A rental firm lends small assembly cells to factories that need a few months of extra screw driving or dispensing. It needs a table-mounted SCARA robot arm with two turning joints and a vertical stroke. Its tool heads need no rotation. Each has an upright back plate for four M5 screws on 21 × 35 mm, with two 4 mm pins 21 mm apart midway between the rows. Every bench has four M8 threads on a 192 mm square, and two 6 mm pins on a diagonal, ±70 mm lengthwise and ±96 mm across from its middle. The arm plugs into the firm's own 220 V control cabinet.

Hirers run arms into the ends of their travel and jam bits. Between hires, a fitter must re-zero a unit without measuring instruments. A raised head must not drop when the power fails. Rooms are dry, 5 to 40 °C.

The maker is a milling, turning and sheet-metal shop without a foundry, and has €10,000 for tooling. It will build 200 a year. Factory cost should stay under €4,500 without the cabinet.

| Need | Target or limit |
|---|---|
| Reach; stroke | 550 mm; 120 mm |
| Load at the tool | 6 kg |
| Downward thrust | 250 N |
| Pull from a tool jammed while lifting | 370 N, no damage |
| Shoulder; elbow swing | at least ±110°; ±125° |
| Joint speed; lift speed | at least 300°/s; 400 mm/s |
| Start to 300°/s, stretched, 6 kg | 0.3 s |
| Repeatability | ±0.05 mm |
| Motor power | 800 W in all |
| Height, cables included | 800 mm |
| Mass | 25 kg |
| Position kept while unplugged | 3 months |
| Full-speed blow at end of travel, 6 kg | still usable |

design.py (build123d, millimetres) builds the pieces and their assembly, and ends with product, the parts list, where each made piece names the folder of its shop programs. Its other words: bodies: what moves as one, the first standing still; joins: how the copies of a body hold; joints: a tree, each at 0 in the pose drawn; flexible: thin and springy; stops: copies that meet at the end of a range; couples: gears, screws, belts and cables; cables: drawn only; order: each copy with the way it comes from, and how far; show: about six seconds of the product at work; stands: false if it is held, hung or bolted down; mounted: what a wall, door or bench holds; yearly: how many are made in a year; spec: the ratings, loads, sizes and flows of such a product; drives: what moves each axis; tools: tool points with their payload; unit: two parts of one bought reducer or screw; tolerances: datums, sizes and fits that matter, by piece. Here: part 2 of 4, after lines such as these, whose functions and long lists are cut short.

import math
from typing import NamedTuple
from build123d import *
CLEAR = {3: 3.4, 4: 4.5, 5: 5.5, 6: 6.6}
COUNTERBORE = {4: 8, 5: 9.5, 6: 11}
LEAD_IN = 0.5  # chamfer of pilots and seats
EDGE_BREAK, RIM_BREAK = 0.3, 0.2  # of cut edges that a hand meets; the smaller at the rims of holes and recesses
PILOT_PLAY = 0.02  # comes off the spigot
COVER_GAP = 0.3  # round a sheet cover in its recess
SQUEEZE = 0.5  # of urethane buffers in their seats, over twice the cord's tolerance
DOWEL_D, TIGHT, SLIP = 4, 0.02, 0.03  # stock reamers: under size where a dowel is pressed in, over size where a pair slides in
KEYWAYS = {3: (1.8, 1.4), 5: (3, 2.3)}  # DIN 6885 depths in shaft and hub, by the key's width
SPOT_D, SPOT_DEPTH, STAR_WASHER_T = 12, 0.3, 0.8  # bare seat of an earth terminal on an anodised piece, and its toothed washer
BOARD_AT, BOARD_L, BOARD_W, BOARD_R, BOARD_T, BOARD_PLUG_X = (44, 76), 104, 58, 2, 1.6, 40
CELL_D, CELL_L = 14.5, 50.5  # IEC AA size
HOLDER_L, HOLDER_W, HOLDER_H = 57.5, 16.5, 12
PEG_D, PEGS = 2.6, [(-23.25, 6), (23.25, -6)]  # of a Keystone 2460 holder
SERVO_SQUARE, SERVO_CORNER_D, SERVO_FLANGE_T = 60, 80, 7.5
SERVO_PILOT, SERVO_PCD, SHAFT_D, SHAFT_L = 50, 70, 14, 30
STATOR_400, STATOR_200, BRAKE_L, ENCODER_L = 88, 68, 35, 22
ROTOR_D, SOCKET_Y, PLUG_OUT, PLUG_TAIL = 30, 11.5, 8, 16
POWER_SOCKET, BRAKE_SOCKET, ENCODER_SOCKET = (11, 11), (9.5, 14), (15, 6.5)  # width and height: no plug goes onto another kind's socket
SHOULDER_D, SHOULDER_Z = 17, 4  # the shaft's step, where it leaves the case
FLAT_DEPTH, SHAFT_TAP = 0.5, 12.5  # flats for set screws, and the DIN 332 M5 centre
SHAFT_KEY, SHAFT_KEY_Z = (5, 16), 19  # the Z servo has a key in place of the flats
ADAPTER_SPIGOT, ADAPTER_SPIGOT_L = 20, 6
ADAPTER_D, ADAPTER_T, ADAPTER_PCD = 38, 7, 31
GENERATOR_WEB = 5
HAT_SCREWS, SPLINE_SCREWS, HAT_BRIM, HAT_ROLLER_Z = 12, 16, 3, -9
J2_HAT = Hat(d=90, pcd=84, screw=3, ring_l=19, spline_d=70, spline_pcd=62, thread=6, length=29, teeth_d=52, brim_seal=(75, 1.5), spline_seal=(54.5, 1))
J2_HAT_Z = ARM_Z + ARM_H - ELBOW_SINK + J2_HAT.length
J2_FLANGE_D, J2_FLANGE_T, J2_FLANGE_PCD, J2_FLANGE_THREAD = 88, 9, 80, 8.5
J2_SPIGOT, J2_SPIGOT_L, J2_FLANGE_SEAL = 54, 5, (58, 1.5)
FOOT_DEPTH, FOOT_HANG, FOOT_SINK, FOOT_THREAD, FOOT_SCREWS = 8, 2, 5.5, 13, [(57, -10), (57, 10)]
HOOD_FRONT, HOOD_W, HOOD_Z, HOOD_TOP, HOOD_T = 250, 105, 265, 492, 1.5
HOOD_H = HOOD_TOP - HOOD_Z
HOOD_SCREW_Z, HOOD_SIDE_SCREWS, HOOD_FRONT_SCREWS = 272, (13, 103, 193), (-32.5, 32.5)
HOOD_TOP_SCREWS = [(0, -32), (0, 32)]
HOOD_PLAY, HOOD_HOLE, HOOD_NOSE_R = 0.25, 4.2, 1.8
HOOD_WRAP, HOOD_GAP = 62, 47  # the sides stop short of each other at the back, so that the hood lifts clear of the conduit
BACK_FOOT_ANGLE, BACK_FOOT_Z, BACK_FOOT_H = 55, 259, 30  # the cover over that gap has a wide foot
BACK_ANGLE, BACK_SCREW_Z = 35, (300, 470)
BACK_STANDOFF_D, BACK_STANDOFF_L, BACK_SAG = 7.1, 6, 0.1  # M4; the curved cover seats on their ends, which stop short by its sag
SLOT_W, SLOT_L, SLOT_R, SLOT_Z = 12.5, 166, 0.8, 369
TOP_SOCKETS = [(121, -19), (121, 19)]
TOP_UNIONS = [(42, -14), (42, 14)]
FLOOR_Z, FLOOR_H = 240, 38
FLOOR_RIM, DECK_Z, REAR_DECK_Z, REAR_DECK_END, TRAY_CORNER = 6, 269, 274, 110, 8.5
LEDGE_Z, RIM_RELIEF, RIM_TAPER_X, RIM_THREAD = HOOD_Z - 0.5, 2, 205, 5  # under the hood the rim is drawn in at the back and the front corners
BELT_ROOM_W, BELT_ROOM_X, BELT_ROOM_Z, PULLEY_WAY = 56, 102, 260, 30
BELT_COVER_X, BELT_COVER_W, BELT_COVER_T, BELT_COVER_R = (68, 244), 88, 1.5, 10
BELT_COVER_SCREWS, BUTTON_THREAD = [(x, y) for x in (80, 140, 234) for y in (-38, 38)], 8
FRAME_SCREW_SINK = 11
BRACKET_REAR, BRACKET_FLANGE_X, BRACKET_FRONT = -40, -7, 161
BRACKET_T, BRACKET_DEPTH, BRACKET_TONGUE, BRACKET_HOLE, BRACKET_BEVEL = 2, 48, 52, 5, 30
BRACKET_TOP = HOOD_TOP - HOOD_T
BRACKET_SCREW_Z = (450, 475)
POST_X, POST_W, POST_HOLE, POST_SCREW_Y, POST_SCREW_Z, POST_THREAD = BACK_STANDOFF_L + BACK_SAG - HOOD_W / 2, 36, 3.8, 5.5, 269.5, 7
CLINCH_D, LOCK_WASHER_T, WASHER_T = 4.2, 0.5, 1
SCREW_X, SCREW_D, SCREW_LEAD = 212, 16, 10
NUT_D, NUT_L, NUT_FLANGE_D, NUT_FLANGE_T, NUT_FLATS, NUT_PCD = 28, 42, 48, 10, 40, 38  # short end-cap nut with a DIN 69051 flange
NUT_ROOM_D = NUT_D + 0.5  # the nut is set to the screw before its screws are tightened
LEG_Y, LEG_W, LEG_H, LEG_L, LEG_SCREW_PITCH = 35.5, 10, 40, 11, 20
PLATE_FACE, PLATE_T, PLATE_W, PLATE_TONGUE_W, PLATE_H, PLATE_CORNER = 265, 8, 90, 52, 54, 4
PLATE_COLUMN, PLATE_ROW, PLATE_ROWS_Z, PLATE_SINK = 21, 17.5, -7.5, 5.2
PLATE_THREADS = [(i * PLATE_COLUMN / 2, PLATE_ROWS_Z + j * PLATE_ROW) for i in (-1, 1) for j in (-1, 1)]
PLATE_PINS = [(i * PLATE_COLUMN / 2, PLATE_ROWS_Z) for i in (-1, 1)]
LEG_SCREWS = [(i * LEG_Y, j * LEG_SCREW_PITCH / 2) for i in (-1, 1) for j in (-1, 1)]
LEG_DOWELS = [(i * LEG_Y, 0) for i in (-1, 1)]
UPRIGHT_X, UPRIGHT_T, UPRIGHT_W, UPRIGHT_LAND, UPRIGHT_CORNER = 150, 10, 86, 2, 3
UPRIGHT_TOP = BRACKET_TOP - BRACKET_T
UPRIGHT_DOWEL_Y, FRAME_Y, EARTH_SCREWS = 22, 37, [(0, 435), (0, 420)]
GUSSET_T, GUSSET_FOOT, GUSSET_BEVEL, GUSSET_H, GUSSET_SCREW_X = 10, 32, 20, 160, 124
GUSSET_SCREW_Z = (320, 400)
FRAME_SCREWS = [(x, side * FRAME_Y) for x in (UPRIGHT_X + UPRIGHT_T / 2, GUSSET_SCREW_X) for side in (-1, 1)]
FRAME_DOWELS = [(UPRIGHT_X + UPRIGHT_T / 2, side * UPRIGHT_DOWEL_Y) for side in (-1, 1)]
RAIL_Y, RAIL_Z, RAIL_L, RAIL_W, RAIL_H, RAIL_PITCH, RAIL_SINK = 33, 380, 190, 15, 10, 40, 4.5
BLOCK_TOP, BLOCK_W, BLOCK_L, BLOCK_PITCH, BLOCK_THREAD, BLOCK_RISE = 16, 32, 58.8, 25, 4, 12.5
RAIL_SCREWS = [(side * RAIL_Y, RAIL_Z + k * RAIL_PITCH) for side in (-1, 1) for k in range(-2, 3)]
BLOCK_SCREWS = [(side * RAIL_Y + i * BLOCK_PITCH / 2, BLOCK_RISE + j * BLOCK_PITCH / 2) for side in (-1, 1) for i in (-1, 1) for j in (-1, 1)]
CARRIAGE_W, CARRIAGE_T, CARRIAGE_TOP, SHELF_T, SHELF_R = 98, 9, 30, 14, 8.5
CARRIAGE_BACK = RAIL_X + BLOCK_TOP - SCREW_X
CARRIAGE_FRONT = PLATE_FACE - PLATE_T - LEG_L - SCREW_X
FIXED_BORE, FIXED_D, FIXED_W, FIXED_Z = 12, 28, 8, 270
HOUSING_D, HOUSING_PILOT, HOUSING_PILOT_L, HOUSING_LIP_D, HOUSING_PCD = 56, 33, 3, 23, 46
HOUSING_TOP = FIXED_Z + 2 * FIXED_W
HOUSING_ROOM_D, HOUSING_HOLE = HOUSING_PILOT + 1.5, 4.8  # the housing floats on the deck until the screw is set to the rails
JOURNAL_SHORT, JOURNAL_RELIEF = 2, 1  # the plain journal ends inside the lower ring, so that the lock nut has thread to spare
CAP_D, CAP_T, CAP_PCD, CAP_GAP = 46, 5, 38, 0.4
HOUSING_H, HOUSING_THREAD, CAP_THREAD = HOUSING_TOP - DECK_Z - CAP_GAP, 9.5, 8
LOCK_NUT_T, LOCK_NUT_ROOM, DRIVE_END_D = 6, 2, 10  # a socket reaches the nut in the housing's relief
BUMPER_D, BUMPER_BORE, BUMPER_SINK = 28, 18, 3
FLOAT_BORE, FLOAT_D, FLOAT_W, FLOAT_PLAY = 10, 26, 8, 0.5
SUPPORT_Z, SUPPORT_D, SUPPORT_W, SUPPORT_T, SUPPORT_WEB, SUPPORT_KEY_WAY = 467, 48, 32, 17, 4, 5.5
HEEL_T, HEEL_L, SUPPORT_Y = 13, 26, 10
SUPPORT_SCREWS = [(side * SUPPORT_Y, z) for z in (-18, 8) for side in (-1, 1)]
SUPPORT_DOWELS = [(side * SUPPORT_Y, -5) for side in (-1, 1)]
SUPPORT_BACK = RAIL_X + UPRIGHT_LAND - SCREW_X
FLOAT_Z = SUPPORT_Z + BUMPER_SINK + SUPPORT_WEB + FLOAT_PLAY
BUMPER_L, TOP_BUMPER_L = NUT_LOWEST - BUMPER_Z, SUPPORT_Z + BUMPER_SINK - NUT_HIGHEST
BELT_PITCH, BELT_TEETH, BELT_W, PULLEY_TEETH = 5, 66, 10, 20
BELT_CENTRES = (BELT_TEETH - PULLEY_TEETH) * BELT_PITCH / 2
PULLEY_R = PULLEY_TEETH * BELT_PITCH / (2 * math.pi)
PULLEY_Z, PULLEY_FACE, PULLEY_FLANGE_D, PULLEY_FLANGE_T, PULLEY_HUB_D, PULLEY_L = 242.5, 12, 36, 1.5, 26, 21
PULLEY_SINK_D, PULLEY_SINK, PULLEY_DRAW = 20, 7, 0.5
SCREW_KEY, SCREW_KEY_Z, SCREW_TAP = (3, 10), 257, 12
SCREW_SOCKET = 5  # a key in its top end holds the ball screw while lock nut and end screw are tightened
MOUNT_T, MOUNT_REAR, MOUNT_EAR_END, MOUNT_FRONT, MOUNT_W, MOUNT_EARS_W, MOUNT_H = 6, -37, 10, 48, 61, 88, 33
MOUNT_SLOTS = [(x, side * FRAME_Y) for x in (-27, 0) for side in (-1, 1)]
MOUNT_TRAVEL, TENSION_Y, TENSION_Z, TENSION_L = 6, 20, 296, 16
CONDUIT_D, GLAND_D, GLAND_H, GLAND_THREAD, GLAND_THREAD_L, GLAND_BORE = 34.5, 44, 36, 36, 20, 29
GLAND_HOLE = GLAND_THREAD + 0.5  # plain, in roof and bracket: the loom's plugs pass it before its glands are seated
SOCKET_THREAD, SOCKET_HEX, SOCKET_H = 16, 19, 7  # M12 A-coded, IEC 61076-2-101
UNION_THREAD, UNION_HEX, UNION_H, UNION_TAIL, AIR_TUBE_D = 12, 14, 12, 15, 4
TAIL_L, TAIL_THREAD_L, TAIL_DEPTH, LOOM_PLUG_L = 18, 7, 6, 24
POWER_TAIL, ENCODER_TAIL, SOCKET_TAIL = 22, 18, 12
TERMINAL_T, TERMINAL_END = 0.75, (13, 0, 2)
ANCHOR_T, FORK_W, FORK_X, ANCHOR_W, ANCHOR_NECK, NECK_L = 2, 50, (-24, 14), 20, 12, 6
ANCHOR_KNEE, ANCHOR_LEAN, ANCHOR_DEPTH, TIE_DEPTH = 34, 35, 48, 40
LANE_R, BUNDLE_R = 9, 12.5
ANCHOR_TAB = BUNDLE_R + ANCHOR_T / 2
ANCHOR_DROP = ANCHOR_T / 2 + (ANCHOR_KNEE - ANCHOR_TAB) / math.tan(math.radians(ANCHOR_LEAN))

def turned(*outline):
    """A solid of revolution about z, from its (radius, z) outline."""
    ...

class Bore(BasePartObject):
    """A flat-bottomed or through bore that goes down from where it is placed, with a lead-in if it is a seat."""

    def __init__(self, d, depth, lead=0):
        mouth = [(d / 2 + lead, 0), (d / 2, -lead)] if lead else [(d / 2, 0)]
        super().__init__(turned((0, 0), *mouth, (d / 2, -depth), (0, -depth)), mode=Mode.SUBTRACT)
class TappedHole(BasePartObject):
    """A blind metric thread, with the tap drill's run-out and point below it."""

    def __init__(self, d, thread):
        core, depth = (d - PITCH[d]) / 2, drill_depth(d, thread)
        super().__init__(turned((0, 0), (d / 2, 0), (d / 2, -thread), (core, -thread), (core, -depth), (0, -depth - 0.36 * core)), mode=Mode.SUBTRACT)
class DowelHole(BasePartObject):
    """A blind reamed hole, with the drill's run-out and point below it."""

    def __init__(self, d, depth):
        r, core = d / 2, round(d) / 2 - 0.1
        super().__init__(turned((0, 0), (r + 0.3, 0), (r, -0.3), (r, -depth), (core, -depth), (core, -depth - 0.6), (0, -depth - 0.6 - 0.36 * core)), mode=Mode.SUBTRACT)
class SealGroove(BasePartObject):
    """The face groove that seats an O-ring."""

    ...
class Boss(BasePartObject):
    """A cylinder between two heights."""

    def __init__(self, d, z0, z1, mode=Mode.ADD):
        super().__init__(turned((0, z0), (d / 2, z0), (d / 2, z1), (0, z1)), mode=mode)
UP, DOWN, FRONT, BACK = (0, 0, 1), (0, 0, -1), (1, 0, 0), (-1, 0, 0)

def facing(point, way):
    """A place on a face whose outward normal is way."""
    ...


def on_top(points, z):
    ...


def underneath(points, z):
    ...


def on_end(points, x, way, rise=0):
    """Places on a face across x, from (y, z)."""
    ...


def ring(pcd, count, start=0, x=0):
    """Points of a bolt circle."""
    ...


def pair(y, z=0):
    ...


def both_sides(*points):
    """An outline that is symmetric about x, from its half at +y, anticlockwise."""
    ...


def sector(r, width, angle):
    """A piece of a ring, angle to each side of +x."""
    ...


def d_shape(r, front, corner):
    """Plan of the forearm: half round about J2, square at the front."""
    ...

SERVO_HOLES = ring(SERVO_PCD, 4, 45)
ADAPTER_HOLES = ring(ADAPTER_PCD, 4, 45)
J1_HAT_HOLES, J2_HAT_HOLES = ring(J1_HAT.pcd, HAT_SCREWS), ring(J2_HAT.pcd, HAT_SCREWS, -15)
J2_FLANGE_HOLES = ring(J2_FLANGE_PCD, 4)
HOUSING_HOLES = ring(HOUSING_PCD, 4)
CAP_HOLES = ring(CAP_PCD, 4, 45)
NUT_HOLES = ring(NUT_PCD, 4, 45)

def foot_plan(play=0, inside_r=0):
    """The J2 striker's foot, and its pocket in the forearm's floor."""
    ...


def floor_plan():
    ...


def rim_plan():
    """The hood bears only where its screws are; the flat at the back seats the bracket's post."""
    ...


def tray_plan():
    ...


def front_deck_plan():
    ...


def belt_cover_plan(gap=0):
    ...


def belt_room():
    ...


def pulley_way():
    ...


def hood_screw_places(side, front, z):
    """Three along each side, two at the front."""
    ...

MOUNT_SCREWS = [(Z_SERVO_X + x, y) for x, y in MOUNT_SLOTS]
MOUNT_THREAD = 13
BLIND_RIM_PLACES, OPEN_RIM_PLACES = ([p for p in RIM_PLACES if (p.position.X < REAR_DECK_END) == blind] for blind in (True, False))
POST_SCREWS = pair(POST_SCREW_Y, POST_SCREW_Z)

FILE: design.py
def make_forearm_floor():
    deck, rear_deck, ledge, seat, ceiling = (z - FLOOR_Z for z in (DECK_Z, REAR_DECK_Z, LEDGE_Z, J2_HAT_Z, BELT_ROOM_Z))
    with BuildPart() as floor:
        extrude(floor_plan(), amount=ledge)
        chamfer(floor.edges().group_by(Axis.Z)[0], LEAD_IN)
        with BuildSketch(Plane.XY.offset(ledge)):
            add(rim_plan())
        extrude(amount=FLOOR_H - ledge)
        for plan, z in ((tray_plan(), rear_deck), (front_deck_plan(), deck)):
            with BuildSketch(Plane.XY.offset(z)):
                add(plan)
            extrude(amount=FLOOR_H, mode=Mode.SUBTRACT)
        chamfer(floor.edges().group_by(Axis.Z)[-1], EDGE_BREAK)
        # J2: the striker and the reducer below, the motor flange above
        extrude(foot_plan(), amount=FOOT_DEPTH, mode=Mode.SUBTRACT)
        chamfer(floor.edges(Select.LAST).group_by(Axis.Z)[0], EDGE_BREAK)
        with Locations(underneath(FOOT_SCREWS, FOOT_DEPTH)):
            TappedHole(5, FOOT_THREAD)
        with Locations(facing((0, 0, 0), DOWN)):
            Bore(J2_HAT.d, seat, LEAD_IN)
        with Locations(facing((0, 0, seat), DOWN)):
            SealGroove(J2_HAT.brim_seal)
        with Locations((0, 0, rear_deck)):
            Bore(J2_SPIGOT, rear_deck, LEAD_IN)
            SealGroove(J2_FLANGE_SEAL)
        with Locations(on_top(J2_FLANGE_HOLES, rear_deck)):
            TappedHole(4, J2_FLANGE_THREAD)
        with Locations(on_top(J2_HAT_HOLES, rear_deck)):
            Bore(J2_HAT.screw, rear_deck - seat)
        # belt drive
        extrude(belt_cover_plan(), amount=BELT_COVER_T, mode=Mode.SUBTRACT)
        chamfer(floor.edges(Select.LAST).group_by(Axis.Z)[0], RIM_BREAK)
        extrude(belt_room(), amount=ceiling, mode=Mode.SUBTRACT)
        with BuildSketch(Plane.XY.offset(ceiling)):
            add(pulley_way())
        extrude(amount=rear_deck - ceiling, mode=Mode.SUBTRACT)
        with Locations(underneath(BELT_COVER_SCREWS, BELT_COVER_T)):
            TappedHole(3, BUTTON_THREAD)
        with Locations(on_top(MOUNT_SCREWS, rear_deck)):
            TappedHole(5, MOUNT_THREAD)
        # slide
        with Locations((SCREW_X, 0, deck)):
            Bore(HOUSING_ROOM_D, deck, LEAD_IN)
            with Locations(HOUSING_HOLES):
                Bore(HOUSING_HOLE, deck - ceiling)
        with Locations(underneath(FRAME_SCREWS, 0)):
            Bore(COUNTERBORE[5], FRAME_SCREW_SINK)
            Bore(CLEAR[5], deck)
        with Locations(on_top(FRAME_DOWELS, deck)):
            Bore(DOWEL_D + SLIP, deck - ceiling, 0.3)
        # hood and bracket
        with Locations(BLIND_RIM_PLACES):
            TappedHole(3, RIM_THREAD)
        with Locations(OPEN_RIM_PLACES):
            Bore(3, FLOOR_RIM + 1)
        with Locations(on_end(POST_SCREWS, POST_X, BACK, -FLOOR_Z)):
            TappedHole(3, POST_THREAD)
    return floor.part


def make_belt_cover():
    with BuildPart() as cover:
        extrude(belt_cover_plan(COVER_GAP), amount=BELT_COVER_T)
        with Locations(BELT_COVER_SCREWS):
            Hole(CLEAR[3] / 2)
    return cover.part


def make_hood_shell(side):
    """One side, rolled round toward the back; side is -1 for the right one and 1 for the left."""
    with BuildPart() as shell:
        with BuildSketch():
            with Locations(Rot(0, 0, side * (90 + HOOD_WRAP / 2))):
                add(sector((HOOD_W - HOOD_T) / 2, HOOD_T, HOOD_WRAP / 2))
            with Locations((0, side * (HOOD_W - HOOD_T) / 2)):
                Rectangle(HOOD_FRONT - HOOD_T, HOOD_T, align=(Align.MIN, Align.CENTER))
        extrude(amount=HOOD_H - HOOD_T)
        fillet(shell.edges().filter_by(Axis.Y).group_by(Axis.X)[-1].group_by(Axis.Z)[-1], HOOD_NOSE_R)
        # the lower and the rear edges are broken; the others go into the weld
        lower = shell.edges().group_by(Axis.Z)[0].filter_by(lambda edge: edge.length > 2 * HOOD_T)
        chamfer(lower + shell.edges().filter_by(Axis.Z).sort_by(Axis.X)[:2], EDGE_BREAK)
        with Locations(hood_screw_places(HOOD_W / 2, HOOD_FRONT, HOOD_SCREW_Z - HOOD_Z)[:6]):
            Bore(HOOD_HOLE, 2 * HOOD_T)
    return shell.part


def make_hood_shell_right():
    return make_hood_shell(-1)


def make_hood_shell_left():
    return make_hood_shell(1)


BACK_SCREWS = [(0, z) for z in BACK_SCREW_Z]


def make_hood_back():
    """Closes the gap between the hood's sides, and laps over both; +x is its middle, z = 0 its foot."""
    r = (HOOD_W + HOOD_T) / 2
    with BuildPart() as back:
        extrude(sector(r, HOOD_T, BACK_FOOT_ANGLE), amount=BACK_FOOT_H)
        extrude(sector(r, HOOD_T, BACK_ANGLE), amount=HOOD_TOP - BACK_FOOT_Z)
        chamfer([edge for skin in back.faces().filter_by(GeomType.CYLINDER) for edge in skin.edges()], EDGE_BREAK)
        with Locations(on_end(BACK_SCREWS, HOOD_W / 2 + HOOD_T, FRONT, -BACK_FOOT_Z)):
            Bore(CLEAR[4], 2 * HOOD_T)
    return back.part


HOOD_TOP_HOLES = [(TOP_SOCKETS, SOCKET_HEX + 5), (TOP_UNIONS, UNION_HEX + 5), (HOOD_TOP_SCREWS, HOOD_HOLE)]


def hood_top_plan(front):
    """Open from the gland to the back."""
    with BuildSketch() as plan:
        add(d_shape(HOOD_W / 2, front, 0))
        with Locations((-HOOD_W / 2, 0)):
            SlotCenterToCenter(HOOD_W, HOOD_GAP, mode=Mode.SUBTRACT)
    return plan.sketch


def hood_front_openings():
    with BuildSketch() as openings:
        with Locations(pair(LEG_Y, SLOT_Z - HOOD_Z)):
            RectangleRounded(SLOT_W, SLOT_L, SLOT_R)
        with Locations([(y, HOOD_SCREW_Z - HOOD_Z) for y in HOOD_FRONT_SCREWS]):
            Circle(HOOD_HOLE / 2)
    return openings.sketch


def make_hood_top():
    """Top and slotted front, bent from one blank and welded onto the edges of both sides."""
    with BuildPart() as top:
        with BuildSketch(Plane.XZ) as side:
            with BuildLine():
                inside_x, inside_z = HOOD_FRONT - HOOD_T, HOOD_H - HOOD_T
                Polyline((-HOOD_W / 2, HOOD_H), (HOOD_FRONT, HOOD_H), (HOOD_FRONT, 0), (inside_x, 0), (inside_x, inside_z), (-HOOD_W / 2, inside_z), close=True)
            make_face()
            fillet(side.vertices().sort_by_distance((inside_x, inside_z, 0))[0], HOOD_T)
            fillet(side.vertices().sort_by_distance((HOOD_FRONT, HOOD_H, 0))[0], 2 * HOOD_T)
        extrude(amount=HOOD_W / 2, both=True)
        extrude(hood_top_plan(HOOD_FRONT + 1), amount=HOOD_H + 1, mode=Mode.INTERSECT)
        roof, front = top.faces().sort_by(Axis.Z)[-1], top.faces().sort_by(Axis.X)[-1]
        bend = top.faces().filter_by(GeomType.CYLINDER).sort_by(Axis.X)[-1]
        chamfer(roof.edges() + bend.edges() + front.edges() - bend.edges().filter_by(Axis.Y), EDGE_BREAK)  # all round the outer face
        with BuildSketch(Plane.YZ.offset(HOOD_FRONT)):
            add(hood_front_openings())
        extrude(amount=-HOOD_T, mode=Mode.SUBTRACT)
        chamfer(top.edges(Select.LAST).filter_by(lambda edge: edge.bounding_box().size.X < 0.01 and not edge.is_closed), EDGE_BREAK)  # both slots
        for points, d in HOOD_TOP_HOLES:
            with Locations(on_top(points, HOOD_H)):
                Bore(d, HOOD_T, EDGE_BREAK if d > HOOD_HOLE else 0)
    return top.part


BRACKET_HOLES = [([(0, 0)], GLAND_HOLE), (TOP_SOCKETS, SOCKET_THREAD + 0.4), (TOP_UNIONS, UNION_THREAD + 0.4), (HOOD_TOP_SCREWS, CLINCH_D)]
BRACKET_INSIDE = UPRIGHT_W + 0.2
BRACKET_SCREWS = [(UPRIGHT_X + UPRIGHT_T / 2, z) for z in BRACKET_SCREW_Z]


POST_HOLES = [(POST_SCREWS, POST_HOLE), (BACK_SCREWS, BACK_STANDOFF_D)]


def bracket_tongue():
    with BuildSketch() as tongue:
        with Locations((BRACKET_REAR, 0)):
            Rectangle(BRACKET_FLANGE_X - BRACKET_REAR, BRACKET_TONGUE, align=(Align.MIN, Align.CENTER))
        fillet(tongue.vertices().group_by(Axis.X)[0], 3)
    return tongue.sketch


def make_gland_bracket():
    """A channel under the hood's top that carries the conduit and the user's fittings, with a post at its rear; z = 0 is its top."""
    with BuildPart() as bracket:
        with BuildSketch(Plane.YZ.offset(BRACKET_FLANGE_X)):
            with Locations((0, -BRACKET_DEPTH)):
                RectangleRounded(BRACKET_INSIDE + 2 * BRACKET_T, 2 * BRACKET_DEPTH, 2 * BRACKET_T)
                RectangleRounded(BRACKET_INSIDE, 2 * (BRACKET_DEPTH - BRACKET_T), BRACKET_T, mode=Mode.SUBTRACT)
                Rectangle(2 * BRACKET_INSIDE, 2 * BRACKET_DEPTH, align=(Align.CENTER, Align.MAX), mode=Mode.SUBTRACT)
        extrude(amount=BRACKET_FRONT - BRACKET_FLANGE_X)
        chamfer(bracket.edges().filter_by(Axis.Y).group_by(Axis.X)[0].group_by(Axis.Z)[0], BRACKET_BEVEL)
        extrude(bracket_tongue(), amount=-BRACKET_T)
        with BuildSketch(Plane.XZ):
            with BuildLine():
                middle = POST_X - BRACKET_T / 2
                FilletPolyline((BRACKET_REAR, -BRACKET_T / 2), (middle, -BRACKET_T / 2), (middle, LEDGE_Z - BRACKET_TOP), radius=1.5 * BRACKET_T)
            trace(line_width=BRACKET_T)
        extrude(amount=POST_W / 2, both=True)
        for points, d in BRACKET_HOLES:
            with Locations(points):
                Bore(d, BRACKET_T)
        for points, d in POST_HOLES:
            with Locations(on_end(points, POST_X, FRONT, -BRACKET_TOP)):
                Bore(d, BRACKET_T)
        with BuildSketch(Plane.XZ):
            with Locations([(x, z - BRACKET_TOP) for x, z in BRACKET_SCREWS]):
                Circle(BRACKET_HOLE / 2)
        extrude(amount=BRACKET_INSIDE, both=True, mode=Mode.SUBTRACT)
    return bracket.part


def fork_plan():
    with BuildSketch() as fork:
        with Locations((sum(FORK_X) / 2, 0)):
            RectangleRounded(FORK_X[1] - FORK_X[0], FORK_W, 3)
        with Locations((FORK_W / 2, 0)):
            SlotCenterToCenter(FORK_W, GLAND_HOLE, mode=Mode.SUBTRACT)
    return fork.sketch


def make_cable_anchor():
    """Takes the pull and the twist of the leads off their plugs; the fork goes round the gland's thread, under its nut."""
    with BuildPart() as anchor:
        with BuildSketch(Plane.XZ):
            with BuildLine():
                FilletPolyline(
                    (FORK_X[0], -ANCHOR_T / 2), (-ANCHOR_KNEE, -ANCHOR_T / 2), (-ANCHOR_TAB, -ANCHOR_DROP), (-ANCHOR_TAB, -ANCHOR_DEPTH), radius=1.5 * ANCHOR_T
                )
            trace(line_width=ANCHOR_T)
        extrude(amount=ANCHOR_W / 2, both=True)
        extrude(fork_plan(), amount=-ANCHOR_T)
        with Locations([(-ANCHOR_TAB, side * ANCHOR_W / 2, -TIE_DEPTH) for side in (-1, 1)]):  # the neck keeps the tie from sliding
            Box(2 * ANCHOR_T, ANCHOR_W - ANCHOR_NECK, NECK_L, mode=Mode.SUBTRACT)
    return anchor.part


# ================================================================ Z slide
LAND_Y = (RAIL_W / 2 - RAIL_Y, RAIL_Y - RAIL_W / 2 - 0.3)  # the master rail lies against the land, the other is set to it
GUSSET_SCREWS = [point for z in GUSSET_SCREW_Z for point in pair(FRAME_Y, z)]
FRAME_THREAD, BRACKET_THREAD, SUPPORT_THREAD, DOWEL_DEPTH = 14, 10, 9.5, 8
UPRIGHT_H = UPRIGHT_TOP - DECK_Z
UPRIGHT_SIDE_PLACES = [facing((x - UPRIGHT_X, s * UPRIGHT_W / 2, z - DECK_Z), (0, s, 0)) for x, z in BRACKET_SCREWS for s in (-1, 1)]


def make_upright():
    """Backbone of the slide; x = 0 is its back, z = 0 its foot."""
    thick = UPRIGHT_T + UPRIGHT_LAND
    with BuildPart() as upright:
        with BuildSketch():
            Rectangle(UPRIGHT_T, UPRIGHT_W, align=(Align.MIN, Align.CENTER))
            with Locations((0, LAND_Y[0])):
                Rectangle(thick, LAND_Y[1] - LAND_Y[0], align=(Align.MIN, Align.MIN))
        extrude(amount=UPRIGHT_H)
        corners = upright.edges().filter_by(Axis.X).group_by(Axis.Z)[-1].sort_by(Axis.Y)
        fillet([corners[0], corners[-1]], UPRIGHT_CORNER)
        with Locations(on_end(RAIL_SCREWS, UPRIGHT_T, FRONT, -DECK_Z)):
            Bore(3, UPRIGHT_T)
        with Locations(on_end(GUSSET_SCREWS, UPRIGHT_T, FRONT, -DECK_Z)):
            Bore(4, UPRIGHT_T)
        with Locations(on_end(pair(TENSION_Y, TENSION_Z) + EARTH_SCREWS, thick, FRONT, -DECK_Z)):
            Bore(4, thick)
        with Locations(on_end(EARTH_SCREWS, 0, BACK, -DECK_Z)):
            Bore(SPOT_D, SPOT_DEPTH)
        with Locations(on_end(SUPPORT_SCREWS, thick, FRONT, SUPPORT_Z - DECK_Z)):
            Bore(CLEAR[5], thick)
        with Locations(on_end(SUPPORT_DOWELS, thick, FRONT, SUPPORT_Z - DECK_Z)):
            Bore(DOWEL_D - TIGHT, thick, 0.3)
        with Locations(underneath([(x - UPRIGHT_X, y) for x, y in FRAME_SCREWS[:2]], 0)):
            TappedHole(5, FRAME_THREAD)
        with Locations(underneath([(x - UPRIGHT_X, y) for x, y in FRAME_DOWELS], 0)):
            DowelHole(DOWEL_D - TIGHT, DOWEL_DEPTH)
        with Locations(UPRIGHT_SIDE_PLACES):
            TappedHole(4, BRACKET_THREAD)
    return upright.part


GUSSET_BACK_PLACES = [facing((0, z - DECK_Z, 0), FRONT) for z in GUSSET_SCREW_Z]
GUSSET_FOOT_PLACE = facing((GUSSET_SCREW_X - UPRIGHT_X, 0, 0), (0, -1, 0))


def gusset_side():
    with BuildSketch() as side:
        Rectangle(GUSSET_FOOT, GUSSET_H, align=(Align.MAX, Align.MIN))
        chamfer(side.vertices().group_by(Axis.Y)[-1].sort_by(Axis.X)[0], GUSSET_BEVEL)
    return side.sketch


def make_gusset():
    """Lies flat: x = 0 goes against the upright, y = 0 on the floor. It is screwed from behind, so that it can be reseated with the rails on."""
    with BuildPart() as gusset:
        extrude(gusset_side(), amount=GUSSET_T / 2, both=True)
        with Locations(GUSSET_BACK_PLACES):
            Bore(CLEAR[4], GUSSET_FOOT)
        with Locations(GUSSET_FOOT_PLACE):
            TappedHole(5, FRAME_THREAD)
    return gusset.part


def make_bearing_housing():
    """Holds the ball screw's fixed bearings; z = 0 seats on the floor's deck."""
    with BuildPart() as housing:
        Boss(HOUSING_D, 0, HOUSING_H)
        Boss(HOUSING_PILOT, -HOUSING_PILOT_L, 0)
        ends = housing.edges().filter_by(GeomType.CIRCLE).sort_by(Axis.Z)
        chamfer([ends[0], ends[-1]], LEAD_IN)
        with Locations((0, 0, HOUSING_H)):
            Bore(FIXED_D, 2 * FIXED_W - CAP_GAP, LEAD_IN)
            Hole(HOUSING_LIP_D / 2)
        with Locations(facing((0, 0, -HOUSING_PILOT_L), DOWN)):
            Bore(FIXED_D, LOCK_NUT_ROOM)
        with Locations(on_top(CAP_HOLES, HOUSING_H)):
            TappedHole(3, CAP_THREAD)
        with Locations(underneath(HOUSING_HOLES, 0)):
            TappedHole(4, HOUSING_THREAD)
    return housing.part


def make_bearing_cap():
    """Clamps the outer rings, and carries the lower bumper. It stands clear of the housing, so its screws take only 0.8 N m, crosswise, with thread lock."""
    with BuildPart() as cap:
        Boss(CAP_D, 0, CAP_T)
        chamfer(cap.edges().sort_by(Axis.Z)[-1], LEAD_IN)
        with Locations((0, 0, CAP_T)):
            Bore(BUMPER_D, BUMPER_SINK, LEAD_IN)
            Hole(BUMPER_BORE / 2)
        with Locations(CAP_HOLES):
            Hole(CLEAR[3] / 2)
    return cap.part


def support_plan():
    """A round head on a neck that passes between the rail blocks."""
    with BuildSketch() as plan:
        Circle(SUPPORT_D / 2)
        Rectangle(-SUPPORT_BACK, SUPPORT_W, align=(Align.MAX, Align.CENTER))
        fillet(plan.vertices().group_by(Axis.X)[1], 10)
    return plan.sketch


def heel_plan():
    with BuildSketch() as plan:
        with Locations((SUPPORT_BACK, 0)):
            Rectangle(HEEL_T, SUPPORT_W, align=(Align.MIN, Align.CENTER))
    return plan.sketch


def make_top_support():
    """Holds the ball screw's floating bearing above its web, and the upper bumper below."""
    with BuildPart() as support:
        extrude(support_plan(), amount=SUPPORT_T)
        extrude(heel_plan(), amount=-HEEL_L)
        with Locations(facing((0, 0, 0), DOWN)):
            Bore(BUMPER_D, BUMPER_SINK, LEAD_IN)
            Bore(BUMPER_BORE, SUPPORT_T)
        with Locations((0, 0, SUPPORT_T)):
            Bore(FLOAT_D, SUPPORT_T - BUMPER_SINK - SUPPORT_WEB, LEAD_IN)
            with Locations(NUT_HOLES):  # a key reaches the nut's screws through these, with the slide run up
                Bore(SUPPORT_KEY_WAY, SUPPORT_T)
        with Locations(on_end(SUPPORT_SCREWS, SUPPORT_BACK, BACK)):
            TappedHole(5, SUPPORT_THREAD)
        with Locations(on_end(SUPPORT_DOWELS, SUPPORT_BACK, BACK)):
            Bore(DOWEL_D + SLIP, HEEL_T, 0.3)
    return support.part


def make_z_bumper(length=BUMPER_L):
    with BuildPart() as bumper:
        Boss(BUMPER_D + SQUEEZE, 0, length)
        Hole(BUMPER_BORE / 2)
    return bumper.part


def make_z_top_bumper():
    """Longer than the lower one, so that the nut's screw heads stay clear of the support."""
    return make_z_bumper(TOP_BUMPER_L)


LEG_THREAD, LEG_DOWEL_L, LEG_DOWEL_DEPTH = 13, 20, 5  # the dowels stay in the legs, so that the hood lifts off once the legs are out


def carriage_plate():
    with BuildSketch() as plate:
        with Locations((0, -LEG_H / 2)):
            Rectangle(CARRIAGE_W, CARRIAGE_TOP + LEG_H / 2, align=(Align.CENTER, Align.MIN))
    return plate.sketch


def carriage_bridge():
    with BuildSketch() as bridge:
        Rectangle(2 * LEG_Y + LEG_W, LEG_H)
        with Locations((0, LEG_H / 2 - SHELF_T)):
            RectangleRounded(2 * LEG_Y - LEG_W, 2 * LEG_H, SHELF_R, align=(Align.CENTER, Align.MAX), mode=Mode.SUBTRACT)
    return bridge.sketch

def make_carriage():
    """A back plate on the two blocks, and a bridge that takes the nut and ends in the seats of the legs; origin on the screw's axis."""
    face = CARRIAGE_BACK + CARRIAGE_T
    with BuildPart() as carriage:
        with BuildSketch(Plane.YZ.offset(CARRIAGE_BACK)):
            add(carriage_plate())
        extrude(amount=CARRIAGE_T)
        with BuildSketch(Plane.YZ.offset(face)):
            add(carriage_bridge())
        extrude(amount=CARRIAGE_FRONT - face)
        with Locations((0, 0, LEG_H / 2)):
            Bore(NUT_ROOM_D, SHELF_T, LEAD_IN)
            with Locations(NUT_HOLES):
                Bore(5, SHELF_T)
        with Locations(on_end(BLOCK_SCREWS, face, FRONT)):
            Bore(CLEAR[3], CARRIAGE_T)
        with Locations(on_end(LEG_SCREWS, CARRIAGE_FRONT, FRONT)):
            TappedHole(5, LEG_THREAD)
        with Locations(on_end(LEG_DOWELS, CARRIAGE_FRONT, FRONT)):
            DowelHole(DOWEL_D + SLIP, LEG_DOWEL_DEPTH)
    return carriage.part


def make_leg():
    """Passes through a slot of the hood; z runs from the carriage to the tool plate."""
    with BuildPart() as leg:
        with BuildSketch():
            Rectangle(LEG_W, LEG_H)
        extrude(amount=LEG_L)
        with GridLocations(1, LEG_SCREW_PITCH, 1, 2):
            Hole(CLEAR[5] / 2)
        with Locations((0, 0, LEG_L)):
            Bore(DOWEL_D - TIGHT, LEG_L, 0.3)
    return leg.part


def tool_plate_plan():
    with BuildSketch() as plan:
        Rectangle(PLATE_W, LEG_H)
        with Locations((0, LEG_H / 2)):
            Rectangle(PLATE_TONGUE_W, PLATE_H, align=(Align.CENTER, Align.MAX))
        fillet(plan.vertices().group_by(Axis.Y)[1].sort_by(Axis.X)[1:3], PLATE_CORNER + 0.5)
        chamfer(plan.vertices().filter_by(lambda v: abs(v.X) > PLATE_W / 2 - 0.01 or v.Y < LEG_H / 2 - PLATE_H + 0.01), PLATE_CORNER)
    return plan.sketch


def make_tool_plate():
    """The tool's face is z = PLATE_T: four M5 and two 4 H7."""
    with BuildPart() as plate:
        extrude(tool_plate_plan(), amount=PLATE_T)
        with Locations(on_top(LEG_SCREWS, PLATE_T)):
            Bore(COUNTERBORE[5], PLATE_SINK)
            Bore(CLEAR[5], PLATE_T)
        with Locations(on_top(PLATE_THREADS, PLATE_T)):
            Bore(5, PLATE_T)
        with Locations(on_top(PLATE_PINS, PLATE_T)):
            Bore(DOWEL_D, PLATE_T, LEAD_IN)
        with Locations(underneath(LEG_DOWELS, 0)):
            DowelHole(DOWEL_D + SLIP, LEG_DOWEL_DEPTH)
    return plate.part


def motor_plate_plan(front):
    with BuildSketch() as plan:
        with Locations((MOUNT_REAR, 0)):
            Rectangle(front - MOUNT_REAR, MOUNT_W, align=(Align.MIN, Align.CENTER))
            Rectangle(MOUNT_EAR_END - MOUNT_REAR, MOUNT_EARS_W, align=(Align.MIN, Align.CENTER))
        fillet(plan.vertices().filter_by(lambda v: v.X < MOUNT_EAR_END + 1), 3)
        Circle(SERVO_PILOT / 2 + 0.15, mode=Mode.SUBTRACT)
        with Locations(MOUNT_SLOTS):
            SlotCenterToCenter(MOUNT_TRAVEL, CLEAR[5], mode=Mode.SUBTRACT)
    return plan.sketch


def make_motor_plate():
    """Slides on the rear deck; two screws push its turned-up end to tension the belt."""
    bend = MOUNT_FRONT - 2 * MOUNT_T
    with BuildPart() as plate:
        extrude(motor_plate_plan(bend), amount=MOUNT_T)
        with BuildSketch(Plane.XZ):
            with BuildLine():
                RadiusArc((bend, 0), (MOUNT_FRONT, 2 * MOUNT_T), -2 * MOUNT_T)
                Polyline((MOUNT_FRONT, 2 * MOUNT_T), (MOUNT_FRONT, MOUNT_H), (MOUNT_FRONT - MOUNT_T, MOUNT_H), (MOUNT_FRONT - MOUNT_T, 2 * MOUNT_T))
                RadiusArc((MOUNT_FRONT - MOUNT_T, 2 * MOUNT_T), (bend, MOUNT_T), MOUNT_T)
                Line((bend, MOUNT_T), (bend, 0))
            make_face()
        extrude(amount=MOUNT_W / 2, both=True)
        with Locations(on_top(SERVO_HOLES, MOUNT_T)):
            Bore(5, MOUNT_T)
    return plate.part


# ================================================================ servos (bought); z = 0 is the flange's face, the shaft points up
def servo_section():
    with BuildSketch() as section:
        RectangleRounded(SERVO_SQUARE, SERVO_SQUARE, 2)
        with GridLocations(SERVO_SQUARE, SERVO_SQUARE, 2, 2):  # room for the screws and their key
            RectangleRounded(21, 21, 5, mode=Mode.SUBTRACT)
    return section.sketch


def servo_socket(width, height):
    """A keyed socket on the motor's side, with a barb for the plug's latch on each flank."""
    with BuildPart() as socket:
        Box(7, width, height, align=(Align.MIN, Align.CENTER, Align.CENTER))
        chamfer(socket.edges().filter_by(Axis.X).group_by(Axis.Y)[-1].sort_by(Axis.Z)[-1], 1.5)
        with BuildSketch():
            Polygon(*both_sides((5.5, width / 2), (3, width / 2 + 0.5)), align=None)
        extrude(amount=1.5, both=True)
    return socket.part


def power_socket_at(stator):
    return Pos(SERVO_SQUARE / 2, -SOCKET_Y, 10 - stator)


def encoder_socket_at(length):
    return Pos(SERVO_SQUARE / 2, SOCKET_Y, -length - ENCODER_L / 2)


def make_servo_stator(stator, socket, socket_turn=0):
    with BuildPart() as case:
        with BuildSketch():
            Rectangle(SERVO_SQUARE, SERVO_SQUARE)
            Circle(SERVO_CORNER_D / 2, mode=Mode.INTERSECT)
            with Locations(SERVO_HOLES):
                Circle(CLEAR[5] / 2, mode=Mode.SUBTRACT)
        extrude(amount=-SERVO_FLANGE_T)
        with BuildSketch(Plane.XY.offset(-SERVO_FLANGE_T)):
            add(servo_section())
        extrude(amount=SERVO_FLANGE_T - stator)
        Boss(SERVO_PILOT - PILOT_PLAY, 0, 3)
        chamfer(case.edges().sort_by(Axis.Z)[-1], LEAD_IN)
        Boss(ROTOR_D + 1, 13.8 - stator, -13.8, mode=Mode.SUBTRACT)  # air gap
        Hole(SHOULDER_D / 2 + 0.02)
        with Locations(power_socket_at(stator) * Rot(socket_turn, 0, 0)):
            add(servo_socket(*socket))
    return case.part


def key_seat(d, key, z):
    """The floor of a keyway on the +x side of a shaft."""
    return Plane((d / 2 - KEYWAYS[key[0]][0], 0, z), x_dir=UP, z_dir=FRONT).location


def make_key(width, length):
    with BuildPart() as key:
        with BuildSketch():
            SlotOverall(length, width)
        extrude(amount=width)
    return key.part


def make_servo_rotor(stator, brake=0):
    tail = -stator - brake - ENCODER_L / 2
    with BuildPart() as rotor:
        Boss(SHAFT_D - 0.01, SHOULDER_Z, SHAFT_L)
        chamfer(rotor.edges().sort_by(Axis.Z)[-1], LEAD_IN)
        Boss(SHOULDER_D - 0.01, -stator, SHOULDER_Z)
        Boss(ROTOR_D, 14 - stator, -14)  # magnets
        Boss(9, tail, -stator)
        Boss(32, tail - 1, tail)  # code disc
        if brake:
            Boss(44, -stator - 10, -stator - 6)  # friction disc
            with Locations(key_seat(SHAFT_D, SHAFT_KEY, SHAFT_KEY_Z)):
                add(make_key(*SHAFT_KEY), mode=Mode.SUBTRACT)
        else:
            with PolarLocations(SHAFT_D / 2 - FLAT_DEPTH, 2, angular_range=180), Locations((0, 0, 8)):
                Box(2, SHAFT_D, 12, align=(Align.MIN, Align.CENTER, Align.MIN), mode=Mode.SUBTRACT)
        with Locations((0, 0, SHAFT_L)):
            TappedHole(5, SHAFT_TAP)
    return rotor.part


def make_servo_brake():
    with BuildPart() as brake:
        extrude(servo_section(), amount=-BRAKE_L)
        Boss(46, -10.2, -5.8, mode=Mode.SUBTRACT)
        Hole(5)
    return brake.part


def make_servo_encoder(socket_turn=0):
    with BuildPart() as encoder:
        extrude(servo_section(), amount=-ENCODER_L)
        chamfer(encoder.edges().group_by(Axis.Z)[0], 1)
        Boss(42, 3 - ENCODER_L, -4, mode=Mode.SUBTRACT)
        Bore(10, 5)
        with Locations(encoder_socket_at(0) * Rot(socket_turn, 0, 0)):
            add(servo_socket(*ENCODER_SOCKET))
    return encoder.part


def make_servo_plug(width, height):
    """An angled plug; its lead leaves toward -z."""
    with BuildPart() as plug:
        Box(2 * PLUG_OUT - 2, width + 3, height + 4, align=(Align.MIN, Align.CENTER, Align.CENTER))
        fillet(plug.edges().filter_by(Axis.Y).group_by(Axis.X)[-1], 0.8)
        with Locations((PLUG_OUT, 0)):
            Boss(10, -PLUG_TAIL, -height / 2 - 2)
        with BuildSketch(Plane.YZ) as mouth:
            Rectangle(width + 0.1, height + 0.1)
            chamfer(mouth.vertices().group_by(Axis.X)[-1].sort_by(Axis.Y)[-1], 1.4)
        extrude(amount=7.2, mode=Mode.SUBTRACT)
        with Locations((2.95, 0)):  # the latch's windows
            Box(3, width + 4, 3.4, align=(Align.MIN, Align.CENTER, Align.CENTER), mode=Mode.SUBTRACT)
    return plug.part


# ================================================================ strain wave reducers (bought)
def make_wave_generator(hat, z1):
    """The cam with its thin ball bearing; z = 0 seats on the adapter."""
    d, z0 = hat.teeth_d - 2.5, 2
    with BuildPart() as generator:
        Boss(d, z0, z1)
        for z in (z0, z1 - 1):  # the ball track between the bearing's rings
            Boss(d - 2, z, z + 1, mode=Mode.SUBTRACT)
            Boss(d - 8, z, z + 1)
        Boss(ADAPTER_D + 2, 0, GENERATOR_WEB)
        Boss(ADAPTER_D + 0.5, GENERATOR_WEB, z1, mode=Mode.SUBTRACT)
        Hole(ADAPTER_SPIGOT / 2)
        with Locations(ADAPTER_HOLES):
            Hole(CLEAR[3] / 2)
    return generator.part


def make_flexspline(hat, holes):
    """Like the other parts of its unit, it hangs from the seat of the brim, z = 0."""
    r, brim, rim = hat.teeth_d / 2, hat.spline_d / 2 + 1, (hat.d - PILOT_PLAY) / 2
    with BuildPart() as flexspline:
        add(turned(
            (r - 1.2, 1 - hat.length), (r, 1 - hat.length), (r, -hat.ring_l), (r - 0.5, 1 - hat.ring_l), (r - 0.5, -2), (brim, -2), (brim, -HAT_BRIM),
            (rim, -HAT_BRIM), (rim, -LEAD_IN), (rim - LEAD_IN, 0), (brim, 0), (brim, -1.3), (r - 1.2, -1.3),
        ))
        with Locations(holes):
            Hole(CLEAR[hat.screw] / 2)
    return flexspline.part


def make_outer_ring(hat, holes):
    """Outer ring of the crossed roller bearing, with its rollers."""
    r, rim, z = hat.spline_d / 2 + 0.05, (hat.d - PILOT_PLAY) / 2, HAT_ROLLER_Z
    with BuildPart() as outer:
        add(turned((r, -hat.ring_l), (rim, -hat.ring_l), (rim, -HAT_BRIM), (r, -HAT_BRIM), (r, z + 2.5), (r - 2.5, z), (r, z - 2.5)))
        with Locations(holes):
            Hole(CLEAR[hat.screw] / 2)
    return outer.part


def make_inner_ring(hat, holes):
    r, bore, z = hat.spline_d / 2, hat.teeth_d / 2 + 1, HAT_ROLLER_Z
    with BuildPart() as inner:
        add(turned((bore, -hat.ring_l), (r, -hat.ring_l), (r, z - 2.5), (r - 2.5, z), (r, z + 2.5), (r, -4), (bore, -4)))
        with Locations(underneath(holes, -hat.ring_l)):
            Bore(hat.screw, hat.thread)
    return inner.part


def make_circular_spline(hat, holes):
    with BuildPart() as spline:
        Boss(hat.spline_d - PILOT_PLAY, -hat.length, -hat.ring_l)
        chamfer(spline.edges().sort_by(Axis.Z)[0], LEAD_IN)
        Hole(hat.teeth_d / 2 + 0.1)
        with Locations(holes):
            Hole(CLEAR[hat.screw] / 2)
    return spline.part


def make_o_ring(bore, cord):
    with BuildPart() as seal:
        Torus(bore / 2 + cord / 2, cord / 2)
    return seal.part


# ================================================================ ball screw, rails, belt drive (bought)
THREAD_L = FLOAT_Z - HOUSING_TOP
JOURNAL_L = HOUSING_TOP - PULLEY_Z - PULLEY_L
SEAT_END = JOURNAL_SHORT - 2 * FIXED_W
SCREW_END = PULLEY_Z + PULLEY_SINK + PULLEY_DRAW - HOUSING_TOP


def ball_thread(half_turns):
    """Two helical ball tracks, as a row of twisted slices."""
    step = SCREW_LEAD / 2
    with BuildSketch() as section:
        Circle(SCREW_D / 2 - 0.05)
        with PolarLocations(SCREW_D / 2 + 10.5, 2, start_angle=90):
            Circle(12, mode=Mode.SUBTRACT)
    faces = Solid.extrude_linear_with_rotation(section.face(), (0, 0, 0), (0, 0, step), 180).faces().sort_by(Axis.Z)
    flanks = [Pos(0, 0, k * step) * face for k in range(half_turns) for face in faces[1:-1]]
    return Solid(Shell([faces[0], *flanks, Pos(0, 0, (half_turns - 1) * step) * faces[-1]])).fix()


def make_ball_screw():
    """z = 0 is the shoulder on the fixed bearings."""
    half_turns = int(2 * (THREAD_L - 4) / SCREW_LEAD)
    with BuildPart() as screw:
        Boss(DRIVE_END_D - 0.01, SCREW_END, -JOURNAL_L)
        Boss(FIXED_BORE, -JOURNAL_L, SEAT_END - JOURNAL_RELIEF)
        Boss(FIXED_BORE - 1.5, SEAT_END - JOURNAL_RELIEF, SEAT_END)  # the thread's relief
        Boss(FIXED_BORE, SEAT_END, 0)
        Boss(SCREW_D, 0, 2)
        Boss(SCREW_D, 2 + half_turns * SCREW_LEAD / 2, THREAD_L)
        Boss(FLOAT_BORE, THREAD_L, THREAD_L + FLOAT_W)
        Boss(9.6, THREAD_L + FLOAT_W, THREAD_L + FLOAT_W + 1.1)  # DIN 471 groove
        Boss(FLOAT_BORE, THREAD_L + FLOAT_W + 1.1, THREAD_L + FLOAT_W + 3)
        ends = screw.edges().filter_by(GeomType.CIRCLE).sort_by(Axis.Z)
        chamfer([ends[0], ends[-1]], LEAD_IN)
        with Locations(key_seat(DRIVE_END_D, SCREW_KEY, SCREW_KEY_Z - HOUSING_TOP)):
            add(make_key(*SCREW_KEY), mode=Mode.SUBTRACT)
        with Locations(facing((0, 0, SCREW_END), DOWN)):
            TappedHole(4, SCREW_TAP)
        with BuildSketch(Plane.XY.offset(THREAD_L + FLOAT_W + 3)):
            RegularPolygon(SCREW_SOCKET / 2, 6, major_radius=False)
        extrude(amount=-SCREW_SOCKET, mode=Mode.SUBTRACT)
        with Locations((0, 0, 2)):
            add(ball_thread(half_turns), clean=False)
    return screw.part


def make_ball_nut():
    """z = 0 is the seat of its flange."""
    with BuildPart() as nut:
        with BuildSketch():
            Circle(NUT_FLANGE_D / 2)
            Rectangle(NUT_FLATS, NUT_FLANGE_D, mode=Mode.INTERSECT)
            with Locations(NUT_HOLES + [(0, -NUT_PCD / 2), (0, NUT_PCD / 2)]):
                Circle(CLEAR[5] / 2, mode=Mode.SUBTRACT)
        extrude(amount=NUT_FLANGE_T)
        Boss(NUT_D - PILOT_PLAY, NUT_FLANGE_T - NUT_L, 0)
        chamfer(nut.edges().sort_by(Axis.Z)[0], 0.8)
        Hole(SCREW_D / 2 + 0.05)
        with Locations((0, 0, NUT_FLANGE_T), facing((0, 0, NUT_FLANGE_T - NUT_L), DOWN)):  # the wipers lie below the ends
            Bore(SCREW_D + 4, 1)
    return nut.part


def make_bearing_inner(bore, outside, width):
    r, z = bore / 2 + 0.14 * (outside - bore), width / 2
    return turned((bore / 2, 0.3), (bore / 2 + 0.3, 0), (r, 0), (r, z - 1.5), (r - 0.7, z), (r, z + 1.5), (r, width), (bore / 2 + 0.3, width), (bore / 2, width - 0.3))


def make_bearing_outer(bore, outside, width):
    """The outer ring with the balls and shields."""
    r, z, lip = bore / 2 + 0.14 * (outside - bore) + 0.04, width / 2, outside / 2 - 0.14 * (outside - bore)
    return turned(
        (outside / 2, 0.3), (outside / 2, width - 0.3), (outside / 2 - 0.3, width), (lip, width), (lip, width - 0.5), (r, width - 0.5),
        (r, z + 1.5), (r - 0.7, z), (r, z - 1.5), (r, 0.5), (lip, 0.5), (lip, 0), (outside / 2 - 0.3, 0),
    )


def make_lock_nut():
    with BuildPart() as nut:
        with BuildSketch():
            RegularPolygon(8.5, 6, major_radius=False)
        extrude(amount=LOCK_NUT_T - 1)
        Boss(16, LOCK_NUT_T - 1, LOCK_NUT_T)
        Hole(FIXED_BORE / 2)
    return nut.part


def make_circlip():
    with BuildPart() as clip:
        with BuildSketch():
            with Locations((-0.3, 0)):
                Circle(6.3)
            with Locations((6.2, 0)):
                RectangleRounded(3.6, 7, 1)
            Circle(4.8, mode=Mode.SUBTRACT)
            Rectangle(10, 1, align=(Align.MIN, Align.CENTER), mode=Mode.SUBTRACT)
            with Locations((6.4, -2), (6.4, 2)):
                Circle(0.75, mode=Mode.SUBTRACT)
        extrude(amount=1)
    return clip.part


def rail_section(play):
    w, n, h = RAIL_W / 2 + play, 6.3 + play, RAIL_H
    with BuildSketch() as section:
        with BuildLine():
            Polyline((0, -play), (w, -play), (w, h * 0.45), (n, h * 0.58), (n, h * 0.68), (w, h * 0.8), (w, h * 0.95 + play), (w - h * 0.05, h + play), (0, h + play), close=True)
        make_face()
        mirror(about=Plane.YZ)
    return section.sketch


def make_rail():
    with BuildPart() as rail:
        with BuildSketch(Plane.YZ):
            add(rail_section(0))
        extrude(amount=RAIL_L / 2, both=True)
        with Locations((0, 0, RAIL_H)), GridLocations(RAIL_PITCH, 1, len(RAIL_SCREWS) // 2, 1):
            CounterBoreHole(1.75, 3, RAIL_SINK)
    return rail.part


def make_rail_block():
    with BuildPart() as block:
        with Locations((0, 0, 4)):
            Box(43.4, BLOCK_W, BLOCK_TOP - 4, align=(Align.CENTER, Align.CENTER, Align.MIN))
            Box(BLOCK_L, BLOCK_W - 1, BLOCK_TOP - 4.6, align=(Align.CENTER, Align.CENTER, Align.MIN))  # end caps and wipers
        with BuildSketch(Plane.YZ):
            add(rail_section(0.05))
        extrude(amount=BLOCK_L, both=True, mode=Mode.SUBTRACT)
        with Locations((0, 0, BLOCK_TOP)), GridLocations(BLOCK_PITCH, BLOCK_PITCH, 2, 2):
            Bore(3, BLOCK_THREAD)
    return block.part


def make_pulley(bore, key, length):
    tip = PULLEY_R - 0.5
    with BuildPart() as pulley:
        with BuildSketch():
            Circle(tip)
            with PolarLocations(tip, PULLEY_TEETH):
                Polygon((0.3, 1.7), (-1.95, 0.9), (-1.95, -0.9), (0.3, -1.7), align=None, mode=Mode.SUBTRACT)
        extrude(amount=2 * PULLEY_FLANGE_T + PULLEY_FACE)
        for z in (0, PULLEY_FLANGE_T + PULLEY_FACE):
            Boss(PULLEY_FLANGE_D, z, z + PULLEY_FLANGE_T)
        Boss(PULLEY_HUB_D, 2 * PULLEY_FLANGE_T + PULLEY_FACE, length)
        Hole(bore / 2)
        Box(bore / 2 + KEYWAYS[key[0]][1], key[0], length, align=(Align.MIN, Align.CENTER, Align.MIN), mode=Mode.SUBTRACT)
        Boss(PULLEY_SINK_D, 0, PULLEY_SINK, mode=Mode.SUBTRACT)
    return pulley.part


def belt_point(s, h):
    """The point s along the belt, clockwise from the top of the motor's pulley, and h outside its pitch line."""
    half = BELT_TEETH * BELT_PITCH / 2
    if s >= half:
        x, y = belt_point(s - half, h)
        return BELT_CENTRES - x, -y
    turn = max(s - BELT_CENTRES, 0) / PULLEY_R
    return min(s, BELT_CENTRES) + (PULLEY_R + h) * math.sin(turn), (PULLEY_R + h) * math.cos(turn)


def make_belt():
    tooth = [(-1.325, -0.45), (-0.888, -1.7), (0.888, -1.7), (1.325, -0.45)]
    with BuildPart() as belt:
        with BuildSketch():
            with Locations((BELT_CENTRES / 2, 0)):
                SlotCenterToCenter(BELT_CENTRES, 2 * PULLEY_R + 1)
            Polygon(*[belt_point((k + 0.5) * BELT_PITCH + u, h) for k in range(BELT_TEETH) for u, h in tooth][::-1], align=None, mode=Mode.SUBTRACT)
        extrude(amount=BELT_W / 2, both=True)
    return belt.part


# ================================================================ fittings (bought); z = 0 seats on the panel
def make_gland():
    """Quick-fit gland for 34.5 mm corrugated conduit, which swivels in its claws."""
    r, neck, mouth = GLAND_D / 2, GLAND_THREAD / 2, CONDUIT_D / 2 + 0.3
    with BuildPart() as gland:
        add(turned(
            (GLAND_BORE / 2, -GLAND_THREAD_L), (neck - 1, -GLAND_THREAD_L), (neck, 1 - GLAND_THREAD_L), (neck, 0), (r, 0), (r, 8), (r - 1.5, 9),
            (r - 1.5, GLAND_H - 4), (r + 0.3, GLAND_H - 3), (r + 0.3, GLAND_H - 1), (r - 0.7, GLAND_H), (mouth, GLAND_H), (mouth, 12), (GLAND_BORE / 2, 9),
        ))
        for quarter in range(4):
            with Locations((0, 0, 20)), PolarLocations(r - 1.5, 3, start_angle=90 * quarter + 32, angular_range=39):  # grip ribs
                Box(3, 2, 19)
        with Locations((0, 0, 22)), PolarLocations(r - 1, 4):  # windows of the claws that hold the conduit
            Box(3, 11, 9, mode=Mode.SUBTRACT)
        with Locations((0, 0, 4)), PolarLocations(r, 6):  # spanner flats
            Box(2, 16, 10, mode=Mode.SUBTRACT)
    return gland.part


def make_thin_nut(d, flats, t):
    with BuildPart() as nut:
        with BuildSketch():
            RegularPolygon(flats / 2, 6, major_radius=False)
            Circle(d / 2, mode=Mode.SUBTRACT)
        extrude(amount=t)
    return nut.part


def plug_tail(d):
    """The inner end of a feed-through: a thread round a keyed bore."""
    with BuildPart() as tail:
        Boss(d, -TAIL_L, 0)
        with Locations(facing((0, 0, -TAIL_L), DOWN)):
            Bore(d - 3.6, TAIL_DEPTH)
        with Locations((d / 2 - 1.8, 0, -TAIL_L)):
            Box(2, 1.6, TAIL_DEPTH, align=(Align.CENTER, Align.CENTER, Align.MIN))
    return tail.part


def make_loom_plug(d):
    """Screws onto a feed-through's tail, whose end is z = 0; its nose has a slot for the key."""
    with BuildPart() as plug:
        Boss(d + 4, -LOOM_PLUG_L, TAIL_THREAD_L - 1)
        chamfer(plug.edges().sort_by(Axis.Z)[0], 2)
        Boss(d, 0, TAIL_THREAD_L, mode=Mode.SUBTRACT)
        Boss(d - 3.8, 0, TAIL_DEPTH - 0.5)
        with Locations((d / 2 - 2, 0)):
            Box(2, 1.8, TAIL_DEPTH, align=(Align.CENTER, Align.CENTER, Align.MIN), mode=Mode.SUBTRACT)
    return plug.part


def make_user_socket():
    with BuildPart() as socket:
        with BuildSketch():
            RegularPolygon(SOCKET_HEX / 2, 6, major_radius=False)
        extrude(amount=4.5)
        Boss(15, 4.5, SOCKET_H)
        Boss(SOCKET_THREAD, -9, 0)
        add(plug_tail(SOCKET_TAIL))
        with Locations((0, 0, SOCKET_H)):
            Bore(12, 7)
        Boss(8, 0, SOCKET_H - 1)  # the insert, with its contacts
        with Locations(on_top(ring(5.5, 8), SOCKET_H - 1)):
            Bore(0.9, 5)
    return socket.part


def make_socket_cap():
    with BuildPart() as cap:
        with BuildSketch():
            Circle(9)
            with PolarLocations(9.3, 18):  # knurl
                Circle(0.7, mode=Mode.SUBTRACT)
        extrude(amount=7.5)
        Boss(12, -5, 0)
        Boss(8.4, -5, 0, mode=Mode.SUBTRACT)
        add(turned((0, 7.5), (3, 7.5), (3, 9.5), (2, 10.8), (0, 11)))  # rivet for a keeper
    return cap.part


def make_air_union():
    with BuildPart() as union:
        with BuildSketch():
            RegularPolygon(UNION_HEX / 2, 6, major_radius=False)
        extrude(amount=4)
        Boss(11, 4, UNION_H)
        Boss(UNION_THREAD, -UNION_TAIL, 0)
        Hole(AIR_TUBE_D / 2 + 0.05)
        with Locations((0, 0, UNION_H), facing((0, 0, -UNION_TAIL), DOWN)):
            Bore(7, 4)
        for z in (UNION_H - 4, 3 - UNION_TAIL):  # grooves for the collars' barbs
            Boss(8, z, z + 1, mode=Mode.SUBTRACT)
    return union.part


def make_union_collar():
    r = AIR_TUBE_D / 2 + 0.05
    return turned((r, -4), (3.5, -4), (3.95, -3), (3.5, -3), (3.5, 1.5), (6, 1.5), (6, 3), (r, 3))


def make_connector(d, pins, tail):
    """A round panel feed-through with a key, for the controller's cable."""
    with BuildPart() as connector:
        Boss(d + 6, 0, 3)
        Boss(d, -10, 16)
        add(plug_tail(tail))
        with Locations((0, 0, 16)):
            Bore(d - 4, 12)
        with Locations((d / 2 - 2, 0, 10)):
            Box(2, 2.5, 12)
        with Locations(ring(d - 10, pins - pins // 3) + ring(d / 2 - 6, pins // 3)):
            Boss(1.5, 4, 12)
    return connector.part


def make_ring_terminal():
    with BuildPart() as terminal:
        with BuildSketch():
            Circle(4)
            Rectangle(8, 2.8, align=(Align.MIN, Align.CENTER))
            Circle(2.15, mode=Mode.SUBTRACT)
        extrude(amount=TERMINAL_T)
        with BuildSketch(Plane.YZ.offset(6.2)), Locations((0, 2)):
            Circle(2)
            Circle(1.3, mode=Mode.SUBTRACT)
        extrude(amount=8)
    return terminal.part


def make_cable_tie():
    """Drawn closed round the leads and the anchor's neck."""
    with BuildSketch() as inside:
        Circle(BUNDLE_R)
        with Locations((-ANCHOR_TAB, 0)):
            Rectangle(ANCHOR_T, ANCHOR_NECK)
        make_hull()
    with BuildPart() as tie:
        with BuildSketch():
            offset(inside.sketch, amount=1.3)
            add(inside.sketch, mode=Mode.SUBTRACT)
        extrude(amount=2.4, both=True)
        with Locations((BUNDLE_R + 0.3, 0)):
            Box(5.3, 8, 7.9, align=(Align.MIN, Align.CENTER, Align.CENTER))
    return tie.part


def make_cell_holder():
    with BuildPart() as holder:
        Box(HOLDER_L, HOLDER_W, HOLDER_H, align=(Align.CENTER, Align.CENTER, Align.MIN))
        with BuildSketch(Plane.YZ):
            with Locations((0, 1 + CELL_D / 2)):
                Circle(CELL_D / 2 + 0.05)
                Rectangle(CELL_D - 0.9, CELL_D, align=(Align.CENTER, Align.MIN))  # the lips spring over the cell
        extrude(amount=CELL_L / 2, both=True, mode=Mode.SUBTRACT)
        with Locations(PEGS):
            Boss(PEG_D - 0.2, -BOARD_T, 0)
    return holder.part


def make_cell():
    return turned((0, 0), (CELL_D / 2, 0), (CELL_D / 2, CELL_L - 1.5), (2.5, CELL_L - 1.5), (2.5, CELL_L), (0, CELL_L))


# ================================================================ fasteners (bought)
def shank(d, length):
    return [(0, -length), (0.38 * d, -length), (d / 2, 0.12 * d - length), (d / 2, 0)]


def make_cap_screw(d, length):
    head, key = {3: (5.5, 2.5), 4: (7, 3), 5: (8.5, 4), 6: (10, 5)}[d]
    with BuildPart() as screw:
        add(turned(*shank(d, length), (head / 2, 0), (head / 2, 0.9 * d), (head / 2 - 0.1 * d, d), (0, d)))
        with BuildSketch(Plane.XY.offset(d)):
            RegularPolygon(key / 2, 6, major_radius=False)
        extrude(amount=-0.55 * d, mode=Mode.SUBTRACT)
    return screw.part
